**Product**
A four-knob overdrive pedal for electric guitar. It lies on the floor between guitar and amplifier.

**Who needs it and why**
Stage and rehearsal players want distortion they can switch by foot and trim by hand, in a pedal that takes little room and survives heavy shoes.

**What it must do**
- Give separate control of level, drive, bass and treble. Bass and treble each lift and cut by at least 10 dB.
- Turn on with one press and off with the next, and show its state with a lamp.
- Pass the guitar when off, even with no power.
- Load the guitar with at least 400 kΩ up to 5 kHz, so that the tone stays bright.
- Pick up no audible hum beside stage lighting and power supplies.

**Size, mass and handling**
- At most 135 mm long, 80 mm wide and 65 mm high, over all controls and sockets.
- At most 400 g.
- At least 12 mm between neighbouring knobs, for fingers.
- At least 30 mm between the footswitch and the nearest knob, for a shoe.

**Load and environment**
- A 500 N stomp on the footswitch, with the pedal on a hard floor.
- Indoor stages: dust, knocks and dragged cables.

**Connections**
- Guitar enters on the player's right and the amplifier lead leaves on the left: 6.35 mm mono plugs, up to 31 mm long (IEC 60603-11).
- Power enters at the far end: 9 V DC, 5.5 x 2.1 mm plug (IEC 60130-10), centre negative.
- At most 25 mA, because several pedals share one supply.

**Volume and maker**
- 5,000 a year.
- We are a small builder of guitar electronics. Our benches solder and test before boxing; nothing may be soldered inside the housing.
- Any shaping tools must be plain two-part tools with a straight pull and no moving cores.

**Design reasoning**

## What the stomp and the plugs demand

Three needs shape the pedal: a 500 N foot load, two long plugs entering from opposite sides, and hand controls that a shoe can miss. The foot load should pass from the switch into the housing without crossing a circuit board. The housing must also be conductive, to screen a high-impedance guitar signal.

## Choices that set the layout

| Question | Taken | Alternative | Why it loses |
|---|---|---|---|
| Knobs | two rows of two | one row of four | four 14.5 mm knobs with 12 mm gaps need 94 mm; the limit is 80 |
| Bypass | latching three-pole footswitch | relay, held on by its coil | a 140 mW coil adds 16 mA to the circuit's 20 mA; the limit is 25 |
| Audio sockets | wired, fixed to the walls | soldered to the main board | the pair would measure 63.9 mm over its noses and could not pass the 61 mm opening |
| Housing | cast aluminium | folded steel | 1.5 mm sheet weighs about 365 g by itself; 1 mm is far too weak under the switch |
| Casting metal | aluminium | zinc | the two castings hold about 73 cm³: 200 g in aluminium, 480 g in zinc |

The box is 122 x 66 x 39.5 mm. Knob rows lie 18 and 48 mm from the far end, with columns 34 mm apart. The footswitch is 30 mm from the near end. That leaves 15.5 mm between knob rows and 34.9 mm from the switch cap to the nearest knob.

The height comes from a stack. Below the 2.5 mm face are the 9 mm potentiometer cans, 0.7 mm insulating caps and the 1.6 mm main board. The audio sockets pass about 3.5 mm below the board. They meet nearly end to end, about 5 mm apart, and a 31 mm plug has 1.3 mm beyond its tip.

## Carrying a foot on a thin face

The plunger stops inside the switch case. The load then goes through the M12 bushing, outer nut and washer into the face. The walls carry it to the base, and four rubber feet carry it to the floor.

I check the face as a 32 mm wide strip resting freely on side walls 58.7 mm apart, ignoring the rest of the face:

- Bending moment: 500 x 58.7 / 4 = 7,340 N·mm.
- The hole is 13.1 mm wide at its inner end, so 18.9 mm of strip remains.
- At 4 mm thick: 7,340 / (18.9 x 4² / 6) = 146 MPa, against about 160 MPa yield for A380.
- At 2.5 mm the same cautious sum gives about 370 MPa.

So the face is 4 mm thick over a 32 mm circle under the switch and 2.5 mm elsewhere. The margin at 4 mm is under a tenth, and the sum leaves out the hole's notch, casting pores and repeated stomps, so it doesn't yet prove the face. The inner nut and a toothed washer clamp against this seat.

Without feet the pedal would rest on its screw heads, 1.1 mm proud of the base. They grip poorly and can mark a floor, and the pedal could slide under a stomping foot and cause a fall. Four self-adhesive rubber feet, 12.7 mm across and 3.5 mm high, lift the heads 2.4 mm off the floor. They must hold them clear even at 500 N:

- The feet lie 46 mm either side of the middle and the switch 31 mm from it, so the near pair takes 500 x (46 + 31) / 92 = 418 N.
- That is 209 N, or 1.65 MPa, on each near foot.
- Rubber of 70 Shore A, at about 5 MPa modulus, gives way by about 1.2 mm, which leaves the heads 1.2 mm clear.

## Sockets that stay put and ground the box

Each socket has an 11 mm metal nose, 1.8 mm long, in a 2.5 mm wall. The nose ends 0.7 mm short of the outside, so the ferrule nut clamps the wall and not the nose. Two cast ribs stop the square case from turning more than about 9 degrees. Its metal front plate bears on the uncoated inside of the wall and grounds the box.

The power inlet needs the opposite treatment. With a centre-negative plug its sleeve is at +9 V, so its body is insulating nylon.

## Knobs and boards

Each knob's bore is 8.1 mm deep and seats on the shaft's end. This leaves 0.4 mm between the knob and the potentiometer bushing. An M3 set screw grips the shaft, and the potentiometer's own stops limit the turn to 300 degrees.

The main board lies on the capped cans and is soldered to their twelve legs. It carries the supply, the soft-clipping drive stage, the bass and treble stage and the output stage. A small second board sits directly on the footswitch's nine lugs. In bypass the switch joins the input and output tips directly, so no power is needed.

The lamp stands on a 7 mm spacer, which puts its lens flush with the face.

## Materials and processes at 5,000 a year

| Piece | Material | Process | What it asks of the shape |
|---|---|---|---|
| Body | aluminium A380 | die cast, drilled and tapped, powder coated | 2 degree draft, face holes cored along the pull, wall holes drilled |
| Base | aluminium A380 | die cast, powder coated | drafted lip, cast countersinks, no machining |
| Knob, 20,000 a year | aluminium 6061-T6 | turned and knurled from bar, anodised, engraved, cross tapped | standard 0.8 mm knurl, flat-bottomed bore |
| Main board | FR4, 1.6 mm | etched, drilled and plated; parts placed by machine | low parts above the sockets |
| Switch board | FR4, 1.6 mm | etched, drilled and plated | plated slots for the lugs |

Drilling the three wall holes square to the drafted walls gives nuts and washers a flat seat. It also keeps moving cores out of the die.

Bought parts are the potentiometers and caps, footswitch, sockets, power inlet, lamp and spacer, plug-in headers, screws, nuts, washers and rubber feet. Drive has an audio-taper track, to spread its gain more evenly over the turn; the other three are linear.

## Building without solder in the box

1. Solder the headers, capped potentiometers and lamp to the main board, on a jig plate with the face's hole pattern.
2. Solder the switch board to the footswitch, then wire both audio sockets and the signal lead to it. Wire the inlet to its own lead. Plug everything together, test it and unplug it.
3. Lower the main board group into the body; fit the potentiometer washers and nuts.
4. Pass the inlet, plug first, through the end wall and tighten its inside nut.
5. Fit the audio sockets between their ribs. The footswitch waits outside on the slack of its wires.
6. Fit the footswitch, then push in the two plugs.
7. Fit the knobs, upper row first, while the hex key has room.
8. Close the base with four M3.5 screws, then stick on the four feet.

## Check against the brief

| Target | Verdict |
|---|---|
| 135 x 80 x 65 mm over everything | met: about 123 x 72 x 60 mm, feet included |
| 400 g | met: 330 g |
| 12 mm between knobs | met: 15.5 mm at the closest |
| 30 mm from switch to knob | met: 31.4 mm from the switch's washer, 34.9 mm from its cap |
| 500 N stomp | face not shown: 146 MPa is too close to the 160 MPa yield for so rough a sum; the bought switch's internal stop, the base and the rubber feet are to be tested |
| Guitar on the right, amplifier on the left, 31 mm plugs | met: 1.3 mm spare |
| 9 V plug at the far end, centre negative | met: insulated 5.5 x 2.1 mm inlet |
| 25 mA | to be tested; the power allowance is 0.18 W / 9 V = 20 mA |
| Passes guitar unpowered | met: direct contacts |
| On/off and lamp | met: the third pole switches the lamp |
| Four separate controls | met: one potentiometer each |
| Bass and treble 10 dB each way | to be tested; estimates are 13 and 15.6 dB |
| 400 kΩ up to 5 kHz | to be tested: two 1 MΩ resistors give 500 kΩ and the 22 pF radio filter is 1,450 kΩ at 5 kHz, together about 470 kΩ; wiring and input stage may add 25 pF before this falls to 400 kΩ, and 0.11 m of inner wire at 100 pF/m adds about 11 pF; a 100 pF filter (318 kΩ) would stop more radio but give only about 270 kΩ |
| No audible hum | to be tested |
| Dust, knocks and dragged cables | to be tested |
| 5,000 a year, two-part tools | met: both castings pull straight |
| No soldering in the housing | met: two plug-in leads |

These weak spots remain, and the first three must be settled before release:

- The 4 mm seat beside 2.5 mm walls cools last in the die and may be porous around the switch hole. The whole face must be worked out with pores, notch and repeated stomps; if it falls short, the seat must be thicker.
- Knob tops stand 1.8 mm above the switch cap, and 5.8 mm above it at full stroke, so a flat shoe can still touch the lower row. A switch cap 5.8 mm taller would bring them level at full stroke, with the pedal 63.9 mm high; it isn't in the model yet.
- Only adhesive holds the feet. One that peels off must be replaced before the pedal is used again, or it rocks and grips poorly. The glue must be shown to hold under a sliding stomp, or the feet need screws.
- Nothing is sealed against spilled drinks.
- The main board has no support beyond the potentiometers.
- With level and a tone knob both near full, the output stage can clip; turning level down cures it.

Besides those three points, two tests hold up the pedal's release. Next:

1. Measure the input's load at 5 kHz on a fully wired and closed pedal, and listen for radio.
2. Run the stomp test on the four feet, on a smooth, hard floor, and watch for sliding.

design.py (build123d, millimetres) builds the pieces and their assembly, and ends with product, the parts list, where each made piece names the folder of its shop programs. Its other words: bodies: what moves as one, the first standing still; joins: how the copies of a body hold; joints: a tree, each at 0 in the pose drawn; holds_by: the pair that keeps a setting, or hand, or load; stops: copies that meet at the end of a range; cables: drawn only; order: each copy with the way it comes from, and how far; show: about six seconds of the product at work; yearly: how many are made in a year; spec: the ratings, loads, sizes and flows of such a product.

FILE: design.py
"""Four-knob overdrive pedal. Pedal axes: x across, y toward the power inlet, z from the seam to the face."""
from math import copysign, cos, pi, radians, sin, tan

from build123d import *


# Box
LENGTH, WIDTH, DEPTH, CORNER_R = 122, 66, 35.5, 4.5
DRAFT, EDGE_R, SEAM_R = 2, 1.2, 0.5
WALL, ROOT_R, PIN_DRAFT = 2.5, 1, 6
BOSS_R, BLEND_R = 3.5, 2.5
SEAT_D, SEAT_H = 32, 1.5  # the face is thicker where the foot bears
KEY_OUT, KEY_W, KEY_Z, KEY_R = 2.5, 1.6, 2, 0.5  # a rib on each side of an audio socket keeps it from turning
BASE_H, BASE_EDGE_R = 4, 1
BASE_FLOOR, LIP_H, LIP_T, LIP_PLAY, LIP_DRAFT = 2, 1.2, 1.8, 0.5, 5
CEILING = DEPTH - WALL

# Base screws, DIN 966 M3.5 x 12
SCREW_D, SCREW_PITCH, SCREW_L, HEAD_D, HEAD_RIM, HEAD_DOME = 3.5, 0.6, 12, 6.5, 0.43, 0.9
SCREW_HOLE, SINK_D, TAP_DRILL, TAP_DEPTH, DRILL_DEPTH = 3.9, 7, 2.9, 9.5, 11.5
LEAD_TIP, LEAD_DEPTH = 2.5, 3  # a cast lead starts the tap drill
HEAD_Z = (SINK_D - HEAD_D) / 2 - BASE_H
SCREWS = [(i * (WIDTH / 2 - CORNER_R), j * (LENGTH / 2 - CORNER_R)) for i, j in ((-1, 1), (1, 1), (1, -1), (-1, -1))]

# Self-adhesive rubber feet, clear of the countersinks; they hold the screw heads off the floor
FOOT_D, FOOT_H = 12.7, 3.5
FEET = [(i * 24, j * 46) for i, j in ((-1, 1), (1, 1), (1, -1), (-1, -1))]

# Places of the controls and sockets
UPPER_ROW, LOWER_ROW = 43, 13
KNOB_X = 17
POTS = {"bass": (-KNOB_X, LOWER_ROW), "treble": (KNOB_X, LOWER_ROW), "level": (-KNOB_X, UPPER_ROW), "drive": (KNOB_X, UPPER_ROW)}
SWITCH_Y, JACK_Y, JACK_Z, INLET_Z = -31, -2.5, 10.5, 14
LED_Y = -5
POT_HOLE, SWITCH_HOLE, JACK_HOLE, INLET_HOLE, LED_HOLE = 7.5, 12.3, 11.4, 12.3, 3.4

# 16 mm potentiometer: M7 x 0.75 bushing, 6.35 shaft, legs at 5 mm pitch
POT_BUSH_D, POT_BUSH_L, POT_NUT_AF, POT_NUT_H, POT_WASHER_D, POT_WASHER_T = 7, 6.5, 10, 1.8, 12, 0.4
CAN_D, CAN_H, SHAFT_D, SHAFT_L, POT_TURN = 16.5, 9, 6.35, 15, 300
LEG_REACH, LEG_PITCH, LEG_L, LEG_HOLE = 16, 5, 13.3, 1.3
POT_CAP_T, POT_CAP_H = 0.7, 6
CAP_GRIP = 0.08  # the soft insulating cap stretches further than this over the can

# Knob, with a straight knurl DIN 82 RAA 0.8; its pointer stands at noon, opposite the set screw
KNOB_D, KNOB_H, KNOB_CHAMFER, KNOB_GAP, RIB_PITCH, RIB_H = 14.5, 12.5, 0.6, 4.4, 0.8, 0.35
BORE_D, BORE_CHAMFER, SET_D, SET_L, SET_Z = 6.4, 0.2, 3, 4, 4.5
BORE_DEPTH = SHAFT_L - WALL - KNOB_GAP  # the knob seats on the shaft's end, clear of the bushing
POINTER_W, POINTER_DEPTH, POINTER_FROM = 1, 0.3, 2

# Footswitch: M12 x 0.75 bushing
SWITCH_BUSH_D, SWITCH_PROUD, SWITCH_NUT_AF, SWITCH_NUT_H, SWITCH_WASHER_D, SWITCH_WASHER_T = 12, 4.5, 14, 2.2, 17, 0.5
CAP_D, CAP_H, STEM_D, STEM_L = 10, 5.2, 8, 5.4
SWITCH_BUSH_L, CASE_W, CASE_L, CASE_H, STROKE, LOCK_T = 12, 18, 17, 15, 4, 0.6
POLE_PITCH, THROW_PITCH, LUG_SLOT = 5.3, 4.8, (2.6, 1.2)
LUGS = [(i * POLE_PITCH, j * THROW_PITCH) for i in (-1, 0, 1) for j in (1, 0, -1)]
SWITCH_Z, SEAT_Z = DEPTH + SWITCH_PROUD - SWITCH_BUSH_L, CEILING - SEAT_H

# Audio socket for a 6.35 plug (IEC 60603-11), 3/8-32 ferrule nut
PLUG_BORE, FERRULE_AF, FERRULE_H, JACK_WASHER_D, JACK_WASHER_T = 6.4, 11, 2.5, 14.3, 0.8
FERRULE_D, FERRULE_PITCH, FERRULE_L = 25.4 * 3 / 8, 25.4 / 32, 10.5
JACK_W, JACK_L, NOSE_D, NOSE_L, NOSE_THREAD = 15.8, 27.5, 11, 1.8, 9.5
JACK_LUGS, JACK_EYE = {"sleeve": -5, "tip": -19}, -10.5
KEY_GAP = JACK_W + 2  # between the ribs' tips; their draft narrows it beside the socket

# Power inlet for a 5.5 x 2.1 plug (IEC 60130-10), M12 x 1
INLET_FLANGE_D, INLET_FLANGE_T = 15.5, 0.8
INLET_D, INLET_THREAD, INLET_L, INLET_NUT_AF, INLET_NUT_H, INLET_LUG_Y, INLET_EYE = 12, 8, 12, 14, 2.5, 3, -15

# Boards; their parts face the base. The main board lies on the pots' caps.
BOARD_T, BOARD_R, WIRE_HOLE, LED_PITCH, LED_LEG_HOLE = 1.6, 2, 1, 2.54, 0.9
MAIN_W, MAIN_FROM, MAIN_TO, MAIN_Z = 52, -19, 39, CEILING - CAN_H - POT_CAP_T
SMALL_W, SMALL_L, SMALL_Z, PAD_X = 31, 20, SWITCH_Z - CASE_H, 13
SMALL_PADS = {"in tip": (PAD_X, 6), "in sleeve": (PAD_X, 2), "send": (PAD_X, -2), "ground": (PAD_X, -6),
              "out tip": (-PAD_X, 6), "out sleeve": (-PAD_X, 2), "return": (-PAD_X, -2), "lamp": (-PAD_X, -6)}
LOOP_Z = 3  # the wires between the boards hang down to here
SLACK_L, SLACK_R, SLACK_X = 18, 4.5, {"tip": (21, 21), "sleeve": (25, 18)}  # the sockets' wires run past their pads and back, beside the switch
LEGS = {name: [(x + k * LEG_PITCH, y - LEG_REACH) for k in (-1, 0, 1)] for name, (x, y) in POTS.items()}
LED_LEGS = [(k * LED_PITCH / 2, LED_Y) for k in (-1, 1)]
LED_H, SPACER_D = 5.2, 4.5
LED_Z = DEPTH - LED_H  # the LED stands on a spacer, its lens flush with the face

# Headers and plugs of the two leads to the main board: JST PH, 2 mm pitch
PH_PITCH, PH_PIN, PH_HOLE, PH_END, PH_W, PH_H, PH_WALL, PH_FLOOR, PH_MATED = 2, 0.5, 0.8, 0.95, 4.5, 6, 0.5, 1.15, 8
POWER_Y, POWER_WAYS = MAIN_TO - 4, ("plus", "minus")
SIGNAL_Y, SIGNAL_WAYS = MAIN_FROM + 4, ("send", "ground", "lamp", "return")
MAIN_PADS = {name: (((len(ways) - 1) / 2 - k) * PH_PITCH, y)
             for y, ways in ((POWER_Y, POWER_WAYS), (SIGNAL_Y, SIGNAL_WAYS)) for k, name in enumerate(ways)}
PLUG_Z = MAIN_Z - BOARD_T - PH_MATED

UP, DOWN = (Align.CENTER, Align.CENTER, Align.MIN), (Align.CENTER, Align.CENTER, Align.MAX)


def on_wall(x, y, z, out):
    """A place on the outside of a drafted wall; its z points square out of the wall."""
    out, lean = Vector(out), radians(DRAFT)
    normal = out * cos(lean) + Vector(0, 0, sin(lean))
    along = Vector(0, 1, 0) if out.X else Vector(1, 0, 0)
    return Plane(Vector(x, y, z) - out * z * tan(lean), x_dir=along.cross(normal), z_dir=normal).location


JACKS = {"in": on_wall(WIDTH / 2, JACK_Y, JACK_Z, (1, 0, 0)),
         "out": on_wall(-WIDTH / 2, JACK_Y, JACK_Z, (-1, 0, 0))}  # opposite the input
INLET = on_wall(0, LENGTH / 2, INLET_Z, (0, 1, 0))
WALL_SQUARE = WALL * cos(radians(DRAFT))
FACE_HOLES = [*[(place, POT_HOLE) for place in POTS.values()], ((0, SWITCH_Y), SWITCH_HOLE), ((0, LED_Y), LED_HOLE)]
WALL_HOLES = [(JACKS["in"], JACK_HOLE), (JACKS["out"], JACK_HOLE), (INLET, INLET_HOLE)]


def opening(inset, blend):
    """The body's opening, round its four bosses, set in by inset."""
    with BuildSketch(mode=Mode.PRIVATE) as outline:
        Rectangle(WIDTH - 2 * (WALL + inset), LENGTH - 2 * (WALL + inset))
        with Locations(*SCREWS):
            Circle(BOSS_R + inset, mode=Mode.SUBTRACT)
        fillet(outline.vertices(), blend)
    return outline.sketch


def drilled(d, depth):
    """A blind hole up from z = 0, with the point of a 118 degree drill."""
    with BuildPart(mode=Mode.PRIVATE) as hole:
        with BuildSketch(Plane.XZ):
            Polygon((0, 0), (d / 2, 0), (d / 2, depth), (0, depth + d / 2 * tan(radians(31))), align=None)
        revolve()
    return hole.part


def body_hollow():
    with BuildPart(mode=Mode.PRIVATE) as hollow:
        extrude(opening(0, BLEND_R), CEILING, taper=DRAFT)
        fillet(hollow.edges().group_by(Axis.Z)[-1], ROOT_R)
        with BuildSketch(Plane.XY.offset(KEY_Z)):  # the sockets' ribs
            with Locations((0, JACK_Y)), GridLocations(WIDTH - 2 * WALL, KEY_GAP + KEY_W, 2, 2):
                RectangleRounded(2 * KEY_OUT, KEY_W, KEY_R)
        extrude(amount=DEPTH, taper=-DRAFT, mode=Mode.SUBTRACT)
        fillet(hollow.edges(Select.NEW), KEY_R)
        with Locations((0, SWITCH_Y, CEILING)):
            Cone(SEAT_D / 2, SEAT_D / 2 + 3 * SEAT_H, SEAT_H, align=DOWN, mode=Mode.SUBTRACT)
    return hollow.part


def body_shell():
    with BuildPart() as casting:
        with BuildSketch():
            RectangleRounded(WIDTH, LENGTH, CORNER_R)
        extrude(amount=DEPTH, taper=DRAFT)
        fillet(casting.edges().group_by(Axis.Z)[-1], EDGE_R)
        fillet(casting.edges().group_by(Axis.Z)[0], SEAM_R)
        add(body_hollow(), mode=Mode.SUBTRACT)
    return casting.part


def make_body_casting():
    """The face's holes widen inward, which leads the bushings and the lens in."""
    with BuildPart() as casting:
        add(body_shell())
        with BuildSketch(Plane.XY.offset(DEPTH)):
            for place, d in FACE_HOLES:
                with Locations(place):
                    Circle(d / 2)
        extrude(amount=SEAT_Z - DEPTH, taper=-PIN_DRAFT, mode=Mode.SUBTRACT)
        with Locations(*SCREWS):
            Cone(TAP_DRILL / 2, LEAD_TIP / 2, LEAD_DEPTH, align=UP, mode=Mode.SUBTRACT)
    return casting.part


def make_body():
    with BuildPart() as body:
        add(make_body_casting())
        for place, d in WALL_HOLES:
            with Locations(place):
                Hole(d / 2, 2 * WALL)
        with Locations(*SCREWS):
            add(drilled(TAP_DRILL, DRILL_DEPTH), mode=Mode.SUBTRACT)
            Cylinder(SCREW_D / 2, TAP_DEPTH, align=UP, mode=Mode.SUBTRACT)
    return body.part


def base_shell():
    with BuildPart() as casting:
        with BuildSketch(Plane.XY.rotated((180, 0, 0))):
            RectangleRounded(WIDTH, LENGTH, CORNER_R)
        extrude(amount=BASE_H, taper=DRAFT)
        fillet(casting.edges().group_by(Axis.Z)[0], BASE_EDGE_R)
        fillet(casting.edges().group_by(Axis.Z)[-1], SEAM_R)
        extrude(opening(LIP_PLAY, BLEND_R - LIP_PLAY), LIP_H, taper=LIP_DRAFT)
        fillet(casting.faces().filter_by(Plane.XY).sort_by(Axis.Z)[1].inner_wires()[0].edges(), LIP_PLAY)
        tray = Plane.XY.offset(LIP_H).rotated((180, 0, 0)) * opening(LIP_PLAY + LIP_T, BLEND_R - LIP_PLAY)
        extrude(tray, LIP_H + BASE_H - BASE_FLOOR, taper=LIP_DRAFT, mode=Mode.SUBTRACT)
        fillet(casting.faces().filter_by(Plane.XY).sort_by(Axis.Z)[1].edges(), ROOT_R)
    return casting.part


def make_base():
    with BuildPart() as base:
        add(base_shell())
        with Locations(*SCREWS):
            Cone(SCREW_HOLE / 2 + BASE_H * tan(radians(PIN_DRAFT)), SCREW_HOLE / 2, BASE_H, align=DOWN, mode=Mode.SUBTRACT)
        with Locations(*[(x, y, -BASE_H) for x, y in SCREWS]):  # countersinks
            Cone(SINK_D / 2, 0, SINK_D / 2, align=UP, mode=Mode.SUBTRACT)
    return base.part


def make_knob():
    ribs = round(pi * KNOB_D / RIB_PITCH)
    with BuildPart() as knob:
        with BuildSketch():  # crests and roots in turn
            Polygon(*[Vector(KNOB_D / 2 - k % 2 * RIB_H, 0).rotate(Axis.Z, 180 * k / ribs) for k in range(2 * ribs)], align=None)
        extrude(amount=KNOB_H)
        with BuildSketch(Plane.XZ):  # chamfers
            flat = KNOB_D / 2 - KNOB_CHAMFER
            Polygon((0, 0), (flat, 0), (flat + KNOB_H / 2, KNOB_H / 2), (flat, KNOB_H), (0, KNOB_H), align=None)
        revolve(mode=Mode.INTERSECT)
        with Locations(Rot(180, 0, 0)):
            CounterSinkHole(BORE_D / 2, BORE_D / 2 + BORE_CHAMFER, BORE_DEPTH, counter_sink_angle=90)
        with BuildSketch(Plane.XZ):
            with Locations((0, SET_Z)):
                Circle(SET_D / 2)
        extrude(amount=KNOB_D, mode=Mode.SUBTRACT)
        with BuildSketch(Plane.XY.offset(KNOB_H)):
            with Locations((0, POINTER_FROM + KNOB_D / 4)):
                SlotCenterToCenter(KNOB_D / 2, POINTER_W, rotation=90)
        extrude(amount=-POINTER_DEPTH, mode=Mode.SUBTRACT)
    return knob.part


def turned_over(points):
    """Places on a board, whose x runs against the pedal's."""
    return [(-x, y) for x, y in points]


def make_main_board():
    with BuildPart() as board:
        with BuildSketch():
            with Locations((0, (MAIN_FROM + MAIN_TO) / 2)):
                RectangleRounded(MAIN_W, MAIN_TO - MAIN_FROM, BOARD_R)
            for d, places in ((LEG_HOLE, sum(LEGS.values(), [])), (LED_LEG_HOLE, LED_LEGS), (PH_HOLE, MAIN_PADS.values())):
                with Locations(*turned_over(places)):
                    Circle(d / 2, mode=Mode.SUBTRACT)
        extrude(amount=BOARD_T)
    return board.part


def make_switch_board():
    with BuildPart() as board:
        with BuildSketch():
            RectangleRounded(SMALL_W, SMALL_L, BOARD_R)
            with Locations(*turned_over(LUGS)):
                SlotOverall(*LUG_SLOT, mode=Mode.SUBTRACT)
            with Locations(*turned_over(SMALL_PADS.values())):
                Circle(WIRE_HOLE / 2, mode=Mode.SUBTRACT)
        extrude(amount=BOARD_T)
    return board.part


# Bought parts


def make_washer(bore, outside, thick):
    with BuildPart() as washer:
        Cylinder(outside / 2, thick, align=UP)
        Hole(bore / 2)
    return washer.part


def make_nut(thread, flats, high):
    with BuildPart() as nut:
        Cylinder(flats * 0.58, high, align=UP)
        chamfer(nut.edges().filter_by(GeomType.CIRCLE), flats * 0.05)
        with BuildSketch():
            RegularPolygon(flats / 2, 6, major_radius=False)
            Circle(thread / 2, mode=Mode.SUBTRACT)
        extrude(amount=high, mode=Mode.INTERSECT)
    return nut.part


def make_base_screw():
    cone = (HEAD_D - SCREW_D) / 2
    with BuildPart() as screw:
        with BuildSketch(Plane.XZ):
            with BuildLine():
                Polyline((0, HEAD_RIM + HEAD_DOME), (0, HEAD_RIM - SCREW_L), (SCREW_D / 2, HEAD_RIM - SCREW_L), (SCREW_D / 2, -cone), (HEAD_D / 2, 0), (HEAD_D / 2, HEAD_RIM))
                TangentArc((0, HEAD_RIM + HEAD_DOME), (HEAD_D / 2, HEAD_RIM), tangent=(1, 0))
            make_face()
        revolve()
        with BuildSketch(Plane.XY.offset(HEAD_RIM + HEAD_DOME)):  # cross recess
            Rectangle(3.6, 0.8)
            Rectangle(0.8, 3.6)
        extrude(amount=-2, mode=Mode.SUBTRACT)
    return screw.part


def make_foot():
    with BuildPart() as foot:
        Cylinder(FOOT_D / 2, FOOT_H, align=UP)
        fillet(foot.edges().sort_by(Axis.Z)[-1], 0.5)
    return foot.part


def make_set_screw():
    with BuildPart() as screw:
        Cylinder(SET_D / 2, SET_L, align=DOWN)
        chamfer(screw.edges().sort_by(Axis.Z)[0], 0.36)
        with BuildSketch():
            RegularPolygon(0.75, 6, major_radius=False)
        extrude(amount=-1.5, mode=Mode.SUBTRACT)
    return screw.part


def make_pot():
    with BuildPart() as pot:
        Cylinder(CAN_D / 2, CAN_H, align=DOWN)
        Cylinder(POT_BUSH_D / 2, POT_BUSH_L, align=UP)
        Cylinder(3, POT_BUSH_L, align=UP, mode=Mode.SUBTRACT)
        with Locations((0, -6.25, -2)):  # track wafer
            Box(15, 12.5, 1.2, align=DOWN)
        for k in (-1, 0, 1):
            with Locations((k * LEG_PITCH, 2 - LEG_REACH, -2.4)):
                Box(1, 4, 0.4, align=DOWN)
            with Locations((k * LEG_PITCH, -LEG_REACH, -2.4)):
                Box(1, 0.4, LEG_L - 2.4, align=DOWN)
    return pot.part


def make_pot_shaft():
    with BuildPart() as shaft:
        Cylinder(2.97, SHAFT_L, align=UP)
        with Locations((0, 0, SHAFT_L)):
            Cylinder(SHAFT_D / 2, SHAFT_L - POT_BUSH_L - 0.1, align=DOWN)
        chamfer(shaft.edges().sort_by(Axis.Z)[-1], 0.4)
    return shaft.part


def make_pot_cap():
    with BuildPart() as cap:
        with Locations((0, 0, -POT_CAP_T)):
            Cylinder(CAN_D / 2 + POT_CAP_T, POT_CAP_H, align=UP)
        Cylinder((CAN_D - CAP_GRIP) / 2, POT_CAP_H, align=UP, mode=Mode.SUBTRACT)
    return cap.part


def make_footswitch():
    with BuildPart() as switch:
        Box(CASE_W, CASE_L, CASE_H, align=DOWN)
        fillet(switch.edges().filter_by(Axis.Z), 1)
        Cylinder(SWITCH_BUSH_D / 2, SWITCH_BUSH_L, align=UP)
        chamfer(switch.edges().sort_by(Axis.Z)[-1], 0.4)
        with Locations((0, 0, SWITCH_BUSH_L)):
            Cylinder(STEM_D / 2 + 0.05, SWITCH_BUSH_L + STROKE, align=DOWN, mode=Mode.SUBTRACT)
        with Locations(*[(x, y, -CASE_H) for x, y in LUGS]):
            Box(2, 0.7, 3.5, align=DOWN)
    return switch.part


def make_plunger():
    with BuildPart() as plunger:
        Cylinder(STEM_D / 2, SWITCH_BUSH_L + STEM_L, align=UP)
        with Locations((0, 0, SWITCH_BUSH_L + STEM_L)):
            Cylinder(CAP_D / 2, CAP_H, align=UP)
        lower, upper = plunger.edges().filter_by(GeomType.CIRCLE).group_by(SortBy.RADIUS)[-1].sort_by(Axis.Z)
        fillet(upper, 0.5)
        chamfer(lower, 0.2)
    return plunger.part


def solder_lug(y, z, w, h):
    """A flat lug in the yz plane, with its eye at (y, z); it reaches 1 further toward +y or +z."""
    with BuildPart(mode=Mode.PRIVATE) as lug:
        with BuildSketch(Plane.YZ):
            with Locations((y + (w > h), z + (h > w))):
                Rectangle(w, h)
            with Locations((y, z)):
                Circle(0.7, mode=Mode.SUBTRACT)
        extrude(amount=0.25, both=True)
    return lug.part


def make_jack():
    """Its metal nose and front plate are the sleeve contact; the plate bears on the bare wall and grounds the box."""
    with BuildPart() as jack:
        Box(JACK_W, JACK_W, JACK_L, align=DOWN)
        chamfer(jack.edges().filter_by(Axis.Z), 2.5)
        Cylinder(NOSE_D / 2, NOSE_L, align=UP)
        Hole(PLUG_BORE / 2, JACK_L - 1)
        with Locations((0, 0, NOSE_L)):
            Hole(FERRULE_D / 2, NOSE_THREAD)
        add([solder_lug(JACK_EYE, z, 5, 3) for z in JACK_LUGS.values()])
    return jack.part


def make_ferrule():
    with BuildPart() as ferrule:
        Cylinder(FERRULE_AF * 0.56, FERRULE_H, align=UP)
        fillet(ferrule.edges().sort_by(Axis.Z)[-1], 2.2)
        with BuildSketch():
            RegularPolygon(FERRULE_AF / 2, 6, major_radius=False)
        extrude(amount=FERRULE_H, mode=Mode.INTERSECT)
        Cylinder(FERRULE_D / 2, FERRULE_L, align=DOWN)
        with Locations((0, 0, FERRULE_H)):
            CounterSinkHole(PLUG_BORE / 2, PLUG_BORE / 2 + 0.4, counter_sink_angle=90)
    return ferrule.part


def make_inlet():
    with BuildPart() as inlet:
        Cylinder(INLET_FLANGE_D / 2, INLET_FLANGE_T, align=UP)
        fillet(inlet.edges().sort_by(Axis.Z)[-1], 0.5)
        Cylinder(INLET_D / 2, INLET_THREAD, align=DOWN)
        Cylinder(5.2, INLET_L, align=DOWN)
        with BuildSketch(Plane.XY.offset(INLET_FLANGE_T)):  # room for the plug's barrel, round the pin
            Circle(3.15)
            Circle(1, mode=Mode.SUBTRACT)
        extrude(amount=-10, mode=Mode.SUBTRACT)
        with Locations((0, 0, INLET_FLANGE_T)):  # lead-in
            Cone(3.15, 3.55, 0.4, align=DOWN, mode=Mode.SUBTRACT)
        with Locations((-3, 0, 0)):  # the sleeve's contact leaf
            Box(0.5, 2, 10, align=DOWN)
        add([solder_lug(y, INLET_EYE, 2.6, 5) for y in (INLET_LUG_Y, -INLET_LUG_Y)])
    return inlet.part


def make_led():
    with BuildPart() as led:
        Cylinder(1.5, LED_H, align=UP)
        fillet(led.edges().sort_by(Axis.Z)[-1], 1.45)
        Cylinder(1.9, 1, align=UP)
        with GridLocations(LED_PITCH, 0, 2, 1):
            Box(0.5, 0.5, LED_Z - MAIN_Z + BOARD_T + 1, align=DOWN)
    return led.part

def make_led_spacer():
    with BuildPart() as spacer:
        Cylinder(SPACER_D / 2, LED_Z - MAIN_Z, align=UP)
        with GridLocations(LED_PITCH, 0, 2, 1):
            Hole(LED_LEG_HOLE / 2)
    return spacer.part


def make_header(ways):
    length = ways * PH_PITCH + 2 * PH_END
    with BuildPart() as header:
        Box(length, PH_W, PH_H, align=UP)
        with Locations((0, 0, PH_FLOOR)):
            Box(length - 2 * PH_WALL, PH_W - 2 * PH_WALL, PH_H, align=UP, mode=Mode.SUBTRACT)
        with Locations((0, 0, 1)), GridLocations(PH_PITCH, 0, ways, 1):
            Cylinder(PH_PIN / 2, 8.8)
    return header.part


def make_plug(ways):
    """Its crimped contacts grip the header's pins."""
    length = ways * PH_PITCH + 2 * PH_END
    with BuildPart() as plug:
        with Locations((0, 0, PH_MATED)):
            Box(length, PH_W, 1, align=DOWN)
            Box(length - 2 * PH_WALL - 0.1, PH_W - 2 * PH_WALL - 0.1, PH_MATED - PH_FLOOR, align=DOWN)
        with GridLocations(PH_PITCH, 0, ways, 1):
            Cylinder(PH_PIN / 2 - 0.01, PH_H, align=UP, mode=Mode.SUBTRACT)
    return plug.part


POSE = Pos(0, 0, LENGTH / 2 * cos(radians(DRAFT))) * Rot(0, -DRAFT, 0) * Plane((0, 0, 0), x_dir=(0, -1, 0), z_dir=(-1, 0, 0)).location

pots = [POSE * Pos(x, y, CEILING) for x, y in POTS.values()]
knobs = [place * Pos(0, 0, WALL + KNOB_GAP) for place in pots]
jacks = [POSE * place for place in JACKS.values()]
inlet = POSE * INLET
switch = POSE * Pos(0, SWITCH_Y, 0)
power, signal = [POSE * Location((0, y, MAIN_Z - BOARD_T), (0, 180, 0)) for y in (POWER_Y, SIGNAL_Y)]
BEHIND = Pos(0, 0, -WALL_SQUARE)

if __name__ == "__main__":
    knob, set_screw, pot, pot_shaft, pot_cap = make_knob(), make_set_screw(), make_pot(), make_pot_shaft(), make_pot_cap()
    pot_washer, pot_nut = make_washer(7.2, POT_WASHER_D, POT_WASHER_T), make_nut(POT_BUSH_D, POT_NUT_AF, POT_NUT_H)
    switch_nut, base_screw, foot = make_nut(SWITCH_BUSH_D, SWITCH_NUT_AF, SWITCH_NUT_H), make_base_screw(), make_foot()
    jack, ferrule, jack_washer = make_jack(), make_ferrule(), make_washer(9.7, JACK_WASHER_D, JACK_WASHER_T)
    lock_washer = make_washer(12.2, SWITCH_WASHER_D, LOCK_T)
    assembly = Compound(children=[
        POSE * make_body(),  # Body-1
        POSE * make_base(),  # Base-1
        *[POSE * Location((x, y, HEAD_Z), (180, 0, 0)) * base_screw for x, y in SCREWS],  # Base screw
        *[POSE * Location((x, y, -BASE_H), (180, 0, 0)) * foot for x, y in FEET],  # Rubber foot
        POSE * Location((0, 0, MAIN_Z), (0, 180, 0)) * make_main_board(),  # Main board-1
        POSE * Pos(0, LED_Y, LED_Z) * make_led(),  # LED-1
        POSE * Pos(0, LED_Y, MAIN_Z) * make_led_spacer(),  # LED spacer-1
        power * make_header(len(POWER_WAYS)),  # Power header-1
        power * make_plug(len(POWER_WAYS)),  # Power plug-1
        signal * make_header(len(SIGNAL_WAYS)),  # Signal header-1
        signal * make_plug(len(SIGNAL_WAYS)),  # Signal plug-1
        *[place * pot for place in pots[:3]],  # Pot
        *[place * pot_shaft for place in pots[:3]],  # Pot shaft
        pots[3] * pot,  # Drive pot-1
        pots[3] * pot_shaft,  # Drive pot shaft-1
        *[place * Pos(0, 0, -CAN_H) * pot_cap for place in pots],  # Pot cap
        *[place * Pos(0, 0, WALL) * pot_washer for place in pots],  # Pot washer
        *[place * Pos(0, 0, WALL + POT_WASHER_T) * pot_nut for place in pots],  # Pot nut
        *[place * knob for place in knobs],  # Knob
        *[place * Location((0, -SHAFT_D / 2 - SET_L, SET_Z), (90, 0, 0)) * set_screw for place in knobs],  # Set screw
        switch * Pos(0, 0, SWITCH_Z) * make_footswitch(),  # Footswitch-1
        switch * Pos(0, 0, SWITCH_Z) * make_plunger(),  # Footswitch plunger-1
        switch * Location((0, 0, SMALL_Z), (0, 180, 0)) * make_switch_board(),  # Switch board-1
        switch * Pos(0, 0, SEAT_Z - LOCK_T - SWITCH_NUT_H) * switch_nut,  # Switch nut-1
        switch * Pos(0, 0, SEAT_Z - LOCK_T) * lock_washer,  # Lock washer-1
        switch * Pos(0, 0, DEPTH) * make_washer(12.2, SWITCH_WASHER_D, SWITCH_WASHER_T),  # Switch washer-1
        switch * Pos(0, 0, DEPTH + SWITCH_WASHER_T) * Rot(0, 0, 30) * switch_nut,  # Switch nut-2
        *[place * BEHIND * jack for place in jacks],  # Audio jack
        *[place * jack_washer for place in jacks],  # Jack washer
        *[place * Pos(0, 0, JACK_WASHER_T) * Rot(0, 0, 45) * ferrule for place in jacks],  # Ferrule nut
        inlet * make_inlet(),  # DC jack-1
        inlet * BEHIND * Pos(0, 0, -LOCK_T) * lock_washer,  # Lock washer-2
        inlet * BEHIND * Pos(0, 0, -LOCK_T - INLET_NUT_H) * Rot(0, 0, 30) * make_nut(INLET_D, INLET_NUT_AF, INLET_NUT_H),  # DC nut-1
    ])


def at(place, x=0, y=0, z=0):
    return list((place * Pos(x, y, z)).position)


def way(place, x=0, y=0, z=1):
    return list((place * Pos(x, y, z)).position - place.position)


def thread(male, d, pitch, start, end):
    return [{"male": male, "d": d, "pitch": pitch, "from": [0, 0, start], "to": [0, 0, end]}]


def four(name):
    return [f"{name}-{n}" for n in range(1, 5)]


def put(copies, direction, travel):
    return {"put": copies, "from": direction, "travel": travel}


def wire(colour, *points):
    return {"d": 1.3, "finish": f"{colour} plastic", "through": [["box", at(place, *p), way(place, *d)] for place, p, d in points]}


def board_wire(name, colour):
    """From the signal plug to the open side of the switch board, with a slack loop."""
    (x, y), (pad_x, pad_y) = MAIN_PADS[name], SMALL_PADS[name]
    return wire(colour, (POSE, (x, y, PLUG_Z), (0, 0, -1)), (switch, (2.5 * x, pad_y + 7, LOOP_Z), (0, -1, 0)),
                (switch, (pad_x, pad_y, SMALL_Z - BOARD_T), (0, 0, 1)))


def jack_wire(side, lug, colour):
    """From a socket's lug to the open side of the switch board, with a loop that lets the switch in and out while the sockets stay."""
    x, y = SMALL_PADS[f"{side} {lug}"]
    out, back = [copysign(lane, x) for lane in SLACK_X[lug]]
    turn = y - SLACK_L
    return wire(colour, (POSE * JACKS[side] * BEHIND, (0, JACK_EYE, JACK_LUGS[lug]), (0, -1, 0)),
                (switch, (out, turn, JACK_Z), (0, -1, 0)), (switch, (out, turn - SLACK_R, JACK_Z - SLACK_R), (0, 0, -1)),
                (switch, (back, turn + SLACK_R, JACK_Z - 2 * SLACK_R), (0, 1, 0)), (switch, (x, y, SMALL_Z - BOARD_T), (0, 0, 1)))


def power_wire(name, side, colour):
    """From the inlet to the power plug, with a slack loop: plus from the sleeve's lug, minus from the pin's."""
    x, y = MAIN_PADS[name]
    return wire(colour, (inlet, (0, side * INLET_LUG_Y, INLET_EYE), (0, 0, -1)), (POSE, (x, y + 3, LOOP_Z + 3), (0, -1, 0)),
                (POSE, (x, y, PLUG_Z), (0, 0, 1)))


FRONT, BACK = way(POSE), way(POSE, z=-1)
BLUE = "#04294b paint"  # gloss powder coat
POT, DRIVE_POT = [f"potentiometer 16 mm {track}, 300 degrees, right-angle board legs, 6.35 shaft, no locating tab"
                  for track in ("B100k linear", "A100k audio taper")]
CANS, SHAFTS = ["Pot-1", "Pot-2", "Pot-3", "Drive pot-1"], ["Pot shaft-1", "Pot shaft-2", "Pot shaft-3", "Drive pot shaft-1"]
JACK = "6.35 mm mono jack socket, enclosed, metal nose and front plate, solder lugs"
FOOTSWITCH = "3PDT latching footswitch with return spring, M12 x 0.75, board lugs"

product = {
    "name": "Four-knob overdrive pedal",
    "yearly": 5000,
    "pieces": {
        "Body": {"folder": "body", "material": "aluminium A380", "finish": BLUE, "inside": "aluminium"},
        "Base": {"folder": "base", "material": "aluminium A380", "finish": BLUE, "inside": "aluminium"},
        "Knob": {"folder": "knob", "material": "aluminium 6061-T6", "finish": "black anodised"},
        "Main board": {"folder": "main_board", "material": "FR4", "finish": "green plastic"},  # solder mask
        "Switch board": {"folder": "switch_board", "material": "FR4", "finish": "green plastic"},  # solder mask
        "Base screw": {"bought": "DIN 966 M3.5x12 raised countersunk screw", "material": "steel", "finish": "nickel", "grams": 0.9,
                       "threads": thread(True, SCREW_D, SCREW_PITCH, -2, HEAD_RIM - SCREW_L)},
        "Rubber foot": {"bought": "self-adhesive rubber foot 12.7 x 3.5, 70 Shore A", "material": "rubber", "finish": "black plastic", "grams": 0.5},
        "Set screw": {"bought": "ISO4026 M3x4", "finish": "blackened steel"},
        "Pot": {"bought": POT, "material": "steel", "finish": "zinc steel", "grams": 7, "threads": thread(True, POT_BUSH_D, 0.75, 0, POT_BUSH_L)},
        "Pot shaft": {"bought": POT, "material": "aluminium", "finish": "aluminium", "grams": 1.5},
        "Drive pot": {"bought": DRIVE_POT, "material": "steel", "finish": "zinc steel", "grams": 7, "threads": thread(True, POT_BUSH_D, 0.75, 0, POT_BUSH_L)},
        "Drive pot shaft": {"bought": DRIVE_POT, "material": "aluminium", "finish": "aluminium", "grams": 1.5},
        "Pot cap": {"bought": "insulating cap for a 16 mm potentiometer", "material": "LDPE", "finish": "white plastic", "grams": 0.4},
        "Pot washer": {"bought": "panel washer 7.2 x 12 x 0.4", "material": "steel", "finish": "nickel", "grams": 0.2},
        "Pot nut": {"bought": "panel nut M7 x 0.75, 10 across flats", "material": "brass", "finish": "brass", "grams": 0.7,
                    "threads": thread(False, POT_BUSH_D, 0.75, 0, POT_NUT_H)},
        "Footswitch": {"bought": FOOTSWITCH, "material": "brass", "finish": "nickel", "grams": 14, "threads": thread(True, SWITCH_BUSH_D, 0.75, 0, SWITCH_BUSH_L)},
        "Footswitch plunger": {"bought": FOOTSWITCH, "material": "brass", "finish": "nickel", "grams": 7},
        "Switch nut": {"bought": "panel nut M12 x 0.75, 14 across flats", "material": "brass", "finish": "nickel", "grams": 1,
                       "threads": thread(False, SWITCH_BUSH_D, 0.75, 0, SWITCH_NUT_H)},
        "Switch washer": {"bought": "panel washer 12.2 x 17 x 0.5", "material": "steel", "finish": "nickel", "grams": 0.4},
        "Lock washer": {"bought": "toothed lock washer 12.2 x 17 x 0.6", "material": "steel", "finish": "zinc steel", "grams": 0.5},
        "Audio jack": {"bought": JACK, "material": "brass nose and contacts in a nylon case", "finish": "black plastic", "grams": 10,
                       "threads": thread(False, FERRULE_D, FERRULE_PITCH, NOSE_L, NOSE_L - NOSE_THREAD)},
        "Ferrule nut": {"bought": "jack ferrule nut 3/8-32, 11 across flats", "material": "brass", "finish": "chrome", "grams": 4.5,
                        "threads": thread(True, FERRULE_D, FERRULE_PITCH, 0, -FERRULE_L)},
        "Jack washer": {"bought": "panel washer 9.7 x 14.3 x 0.8", "material": "steel", "finish": "blackened steel", "grams": 0.5},
        "DC jack": {"bought": "insulated DC panel socket for a 5.5 x 2.1 plug, M12 x 1, 12 V 2 A", "material": "PA6", "finish": "black plastic", "grams": 3,
                    "threads": thread(True, INLET_D, 1, 0, -INLET_THREAD)},
        "DC nut": {"bought": "panel nut M12 x 1, 14 across flats", "material": "brass", "finish": "nickel", "grams": 1.2,
                   "threads": thread(False, INLET_D, 1, 0, INLET_NUT_H)},
        "LED": {"bought": "red LED, 3 mm, long leads, 2 V 2 mA", "material": "epoxy", "finish": "red plastic", "grams": 0.15},
        "LED spacer": {"bought": "LED spacer 4.5 x 7, two holes", "material": "PA6", "finish": "black plastic", "grams": 0.1},
        "Power header": {"bought": "JST B2B-PH-K-S header, 2 ways", "material": "PA6", "finish": "white plastic", "grams": 0.1},
        "Power plug": {"bought": "JST PHR-2 housing with crimped contacts", "material": "PA6", "finish": "white plastic", "grams": 0.1},
        "Signal header": {"bought": "JST B4B-PH-K-S header, 4 ways", "material": "PA6", "finish": "white plastic", "grams": 0.2},
        "Signal plug": {"bought": "JST PHR-4 housing with crimped contacts", "material": "PA6", "finish": "white plastic", "grams": 0.2},
    },
    "bodies": {"box": ["Body-1"], "plunger": ["Footswitch plunger-1"],
               **{f"{name} knob": [f"Knob-{n}", f"Set screw-{n}", shaft] for n, (name, shaft) in enumerate(zip(POTS, SHAFTS), 1)}},
    "joins": [*[[part, "Main board-1", "solder"] for part in (*CANS, "LED-1", "Power header-1", "Signal header-1")],
              *[[cap, can, "press"] for cap, can in zip(four("Pot cap"), CANS)],
              ["Power plug-1", "Power header-1", "press"], ["Signal plug-1", "Signal header-1", "press"],
              ["Footswitch-1", "Switch board-1", "solder"],
              *[[foot, "Base-1", "glue"] for foot in four("Rubber foot")]],
    # Each pot's own stops end its turn, and its grease and wiper hold the setting.
    "joints": [{"name": "stomp", "type": "slide", "on": "box", "moves": "plunger", "at": at(switch, z=DEPTH), "axis": BACK, "range": [0, STROKE]},
               *[{"name": name, "type": "hinge", "on": "box", "moves": f"{name} knob", "at": at(place), "axis": BACK,
                  "range": [-POT_TURN / 2, POT_TURN / 2], "holds_by": [can, shaft]} for name, place, can, shaft in zip(POTS, pots, CANS, SHAFTS)]],
    "stops": [{"joint": "stomp", "at": STROKE, "between": ["Footswitch plunger-1", "Footswitch-1"]}],
    "cables": [power_wire("plus", 1, "red"), power_wire("minus", -1, "black"),
               board_wire("send", "white"), board_wire("ground", "black"), board_wire("lamp", "orange"), board_wire("return", "yellow"),
               *[jack_wire(side, lug, colour) for side in JACKS for lug, colour in (("tip", "white"), ("sleeve", "black"))]],
    # Nothing is soldered in the box: the inlet comes with its lead and plug, which pass through its hole, washer and nut,
    # and both audio sockets come wired to the switch board.
    "order": [
        {"put": ["Body-1"]},
        {"group": "controls", "steps": [  # soldered on a jig plate with the face's holes, to which the pots are nutted
            {"put": ["Main board-1"]},
            put(["Power header-1", "Signal header-1"], BACK, 10),
            *[step for can, shaft, cap in zip(CANS, SHAFTS, four("Pot cap")) for step in (
                {"group": f"capped {can}", "steps": [{"put": [can, shaft]}, put([cap], BACK, 15)]},
                put([f"@capped {can}"], FRONT, 20))],
            put(["LED spacer-1"], FRONT, 30),
            put(["LED-1"], FRONT, 30)]},
        put(["@controls"], BACK, 55),
        put(four("Pot washer"), FRONT, 20),
        put(four("Pot nut"), FRONT, 20),
        put(["DC jack-1"], way(inlet), 25),
        *[{"put": [part], "path": [way(inlet, z=-15), way(POSE, z=-30)]} for part in ("Lock washer-2", "DC nut-1")],
        *[step for n, place in enumerate(jacks, 1) for step in (
            {"put": [f"Audio jack-{n}"], "path": [way(place, z=-3), way(POSE, z=-30)]},
            put([f"Jack washer-{n}"], way(place), 10),
            put([f"Ferrule nut-{n}"], way(place), 20))],
        {"group": "switch", "steps": [
            {"put": ["Footswitch-1", "Footswitch plunger-1"]},
            put(["Switch board-1"], BACK, 10),
            put(["Switch nut-1"], FRONT, 30),
            put(["Lock washer-1"], FRONT, 30)]},
        put(["@switch"], BACK, 60),
        put(["Switch washer-1"], FRONT, 20),
        put(["Switch nut-2"], FRONT, 20),
        put(["Power plug-1", "Signal plug-1"], BACK, 25),
        *[step for row in ((3, 4), (1, 2)) for step in (  # upper row first, while the key has room
            put([f"Knob-{n}" for n in row], FRONT, 15),
            put([f"Set screw-{n}" for n in row], way(POSE, 0, -1, 0), 8))],
        put(["Base-1"], BACK, 15),
        put(four("Base screw"), BACK, 20),
        put(four("Rubber foot"), BACK, 10)],
    "show": [{"move": {"stomp": STROKE}, "seconds": 0.5}, {"light": True, "seconds": 0.4}, {"move": {"stomp": 0}, "seconds": 0.4},
             {"move": {"drive": 140}, "seconds": 1.2}, {"move": {"bass": -90, "treble": 100}, "seconds": 1.2}, {"move": {"level": 70}, "seconds": 1},
             {"move": {"stomp": STROKE}, "seconds": 0.5}, {"light": False, "seconds": 0.4}, {"move": {"stomp": 0}, "seconds": 0.4}],
    "spec": {"volts": 9, "watts": 0.18, "grams": 330,  # 20 mA at most
             "loads": [{"on": "Footswitch-1", "newtons": 500, "way": BACK}]},  # a stomp, with the pedal standing on its feet
}
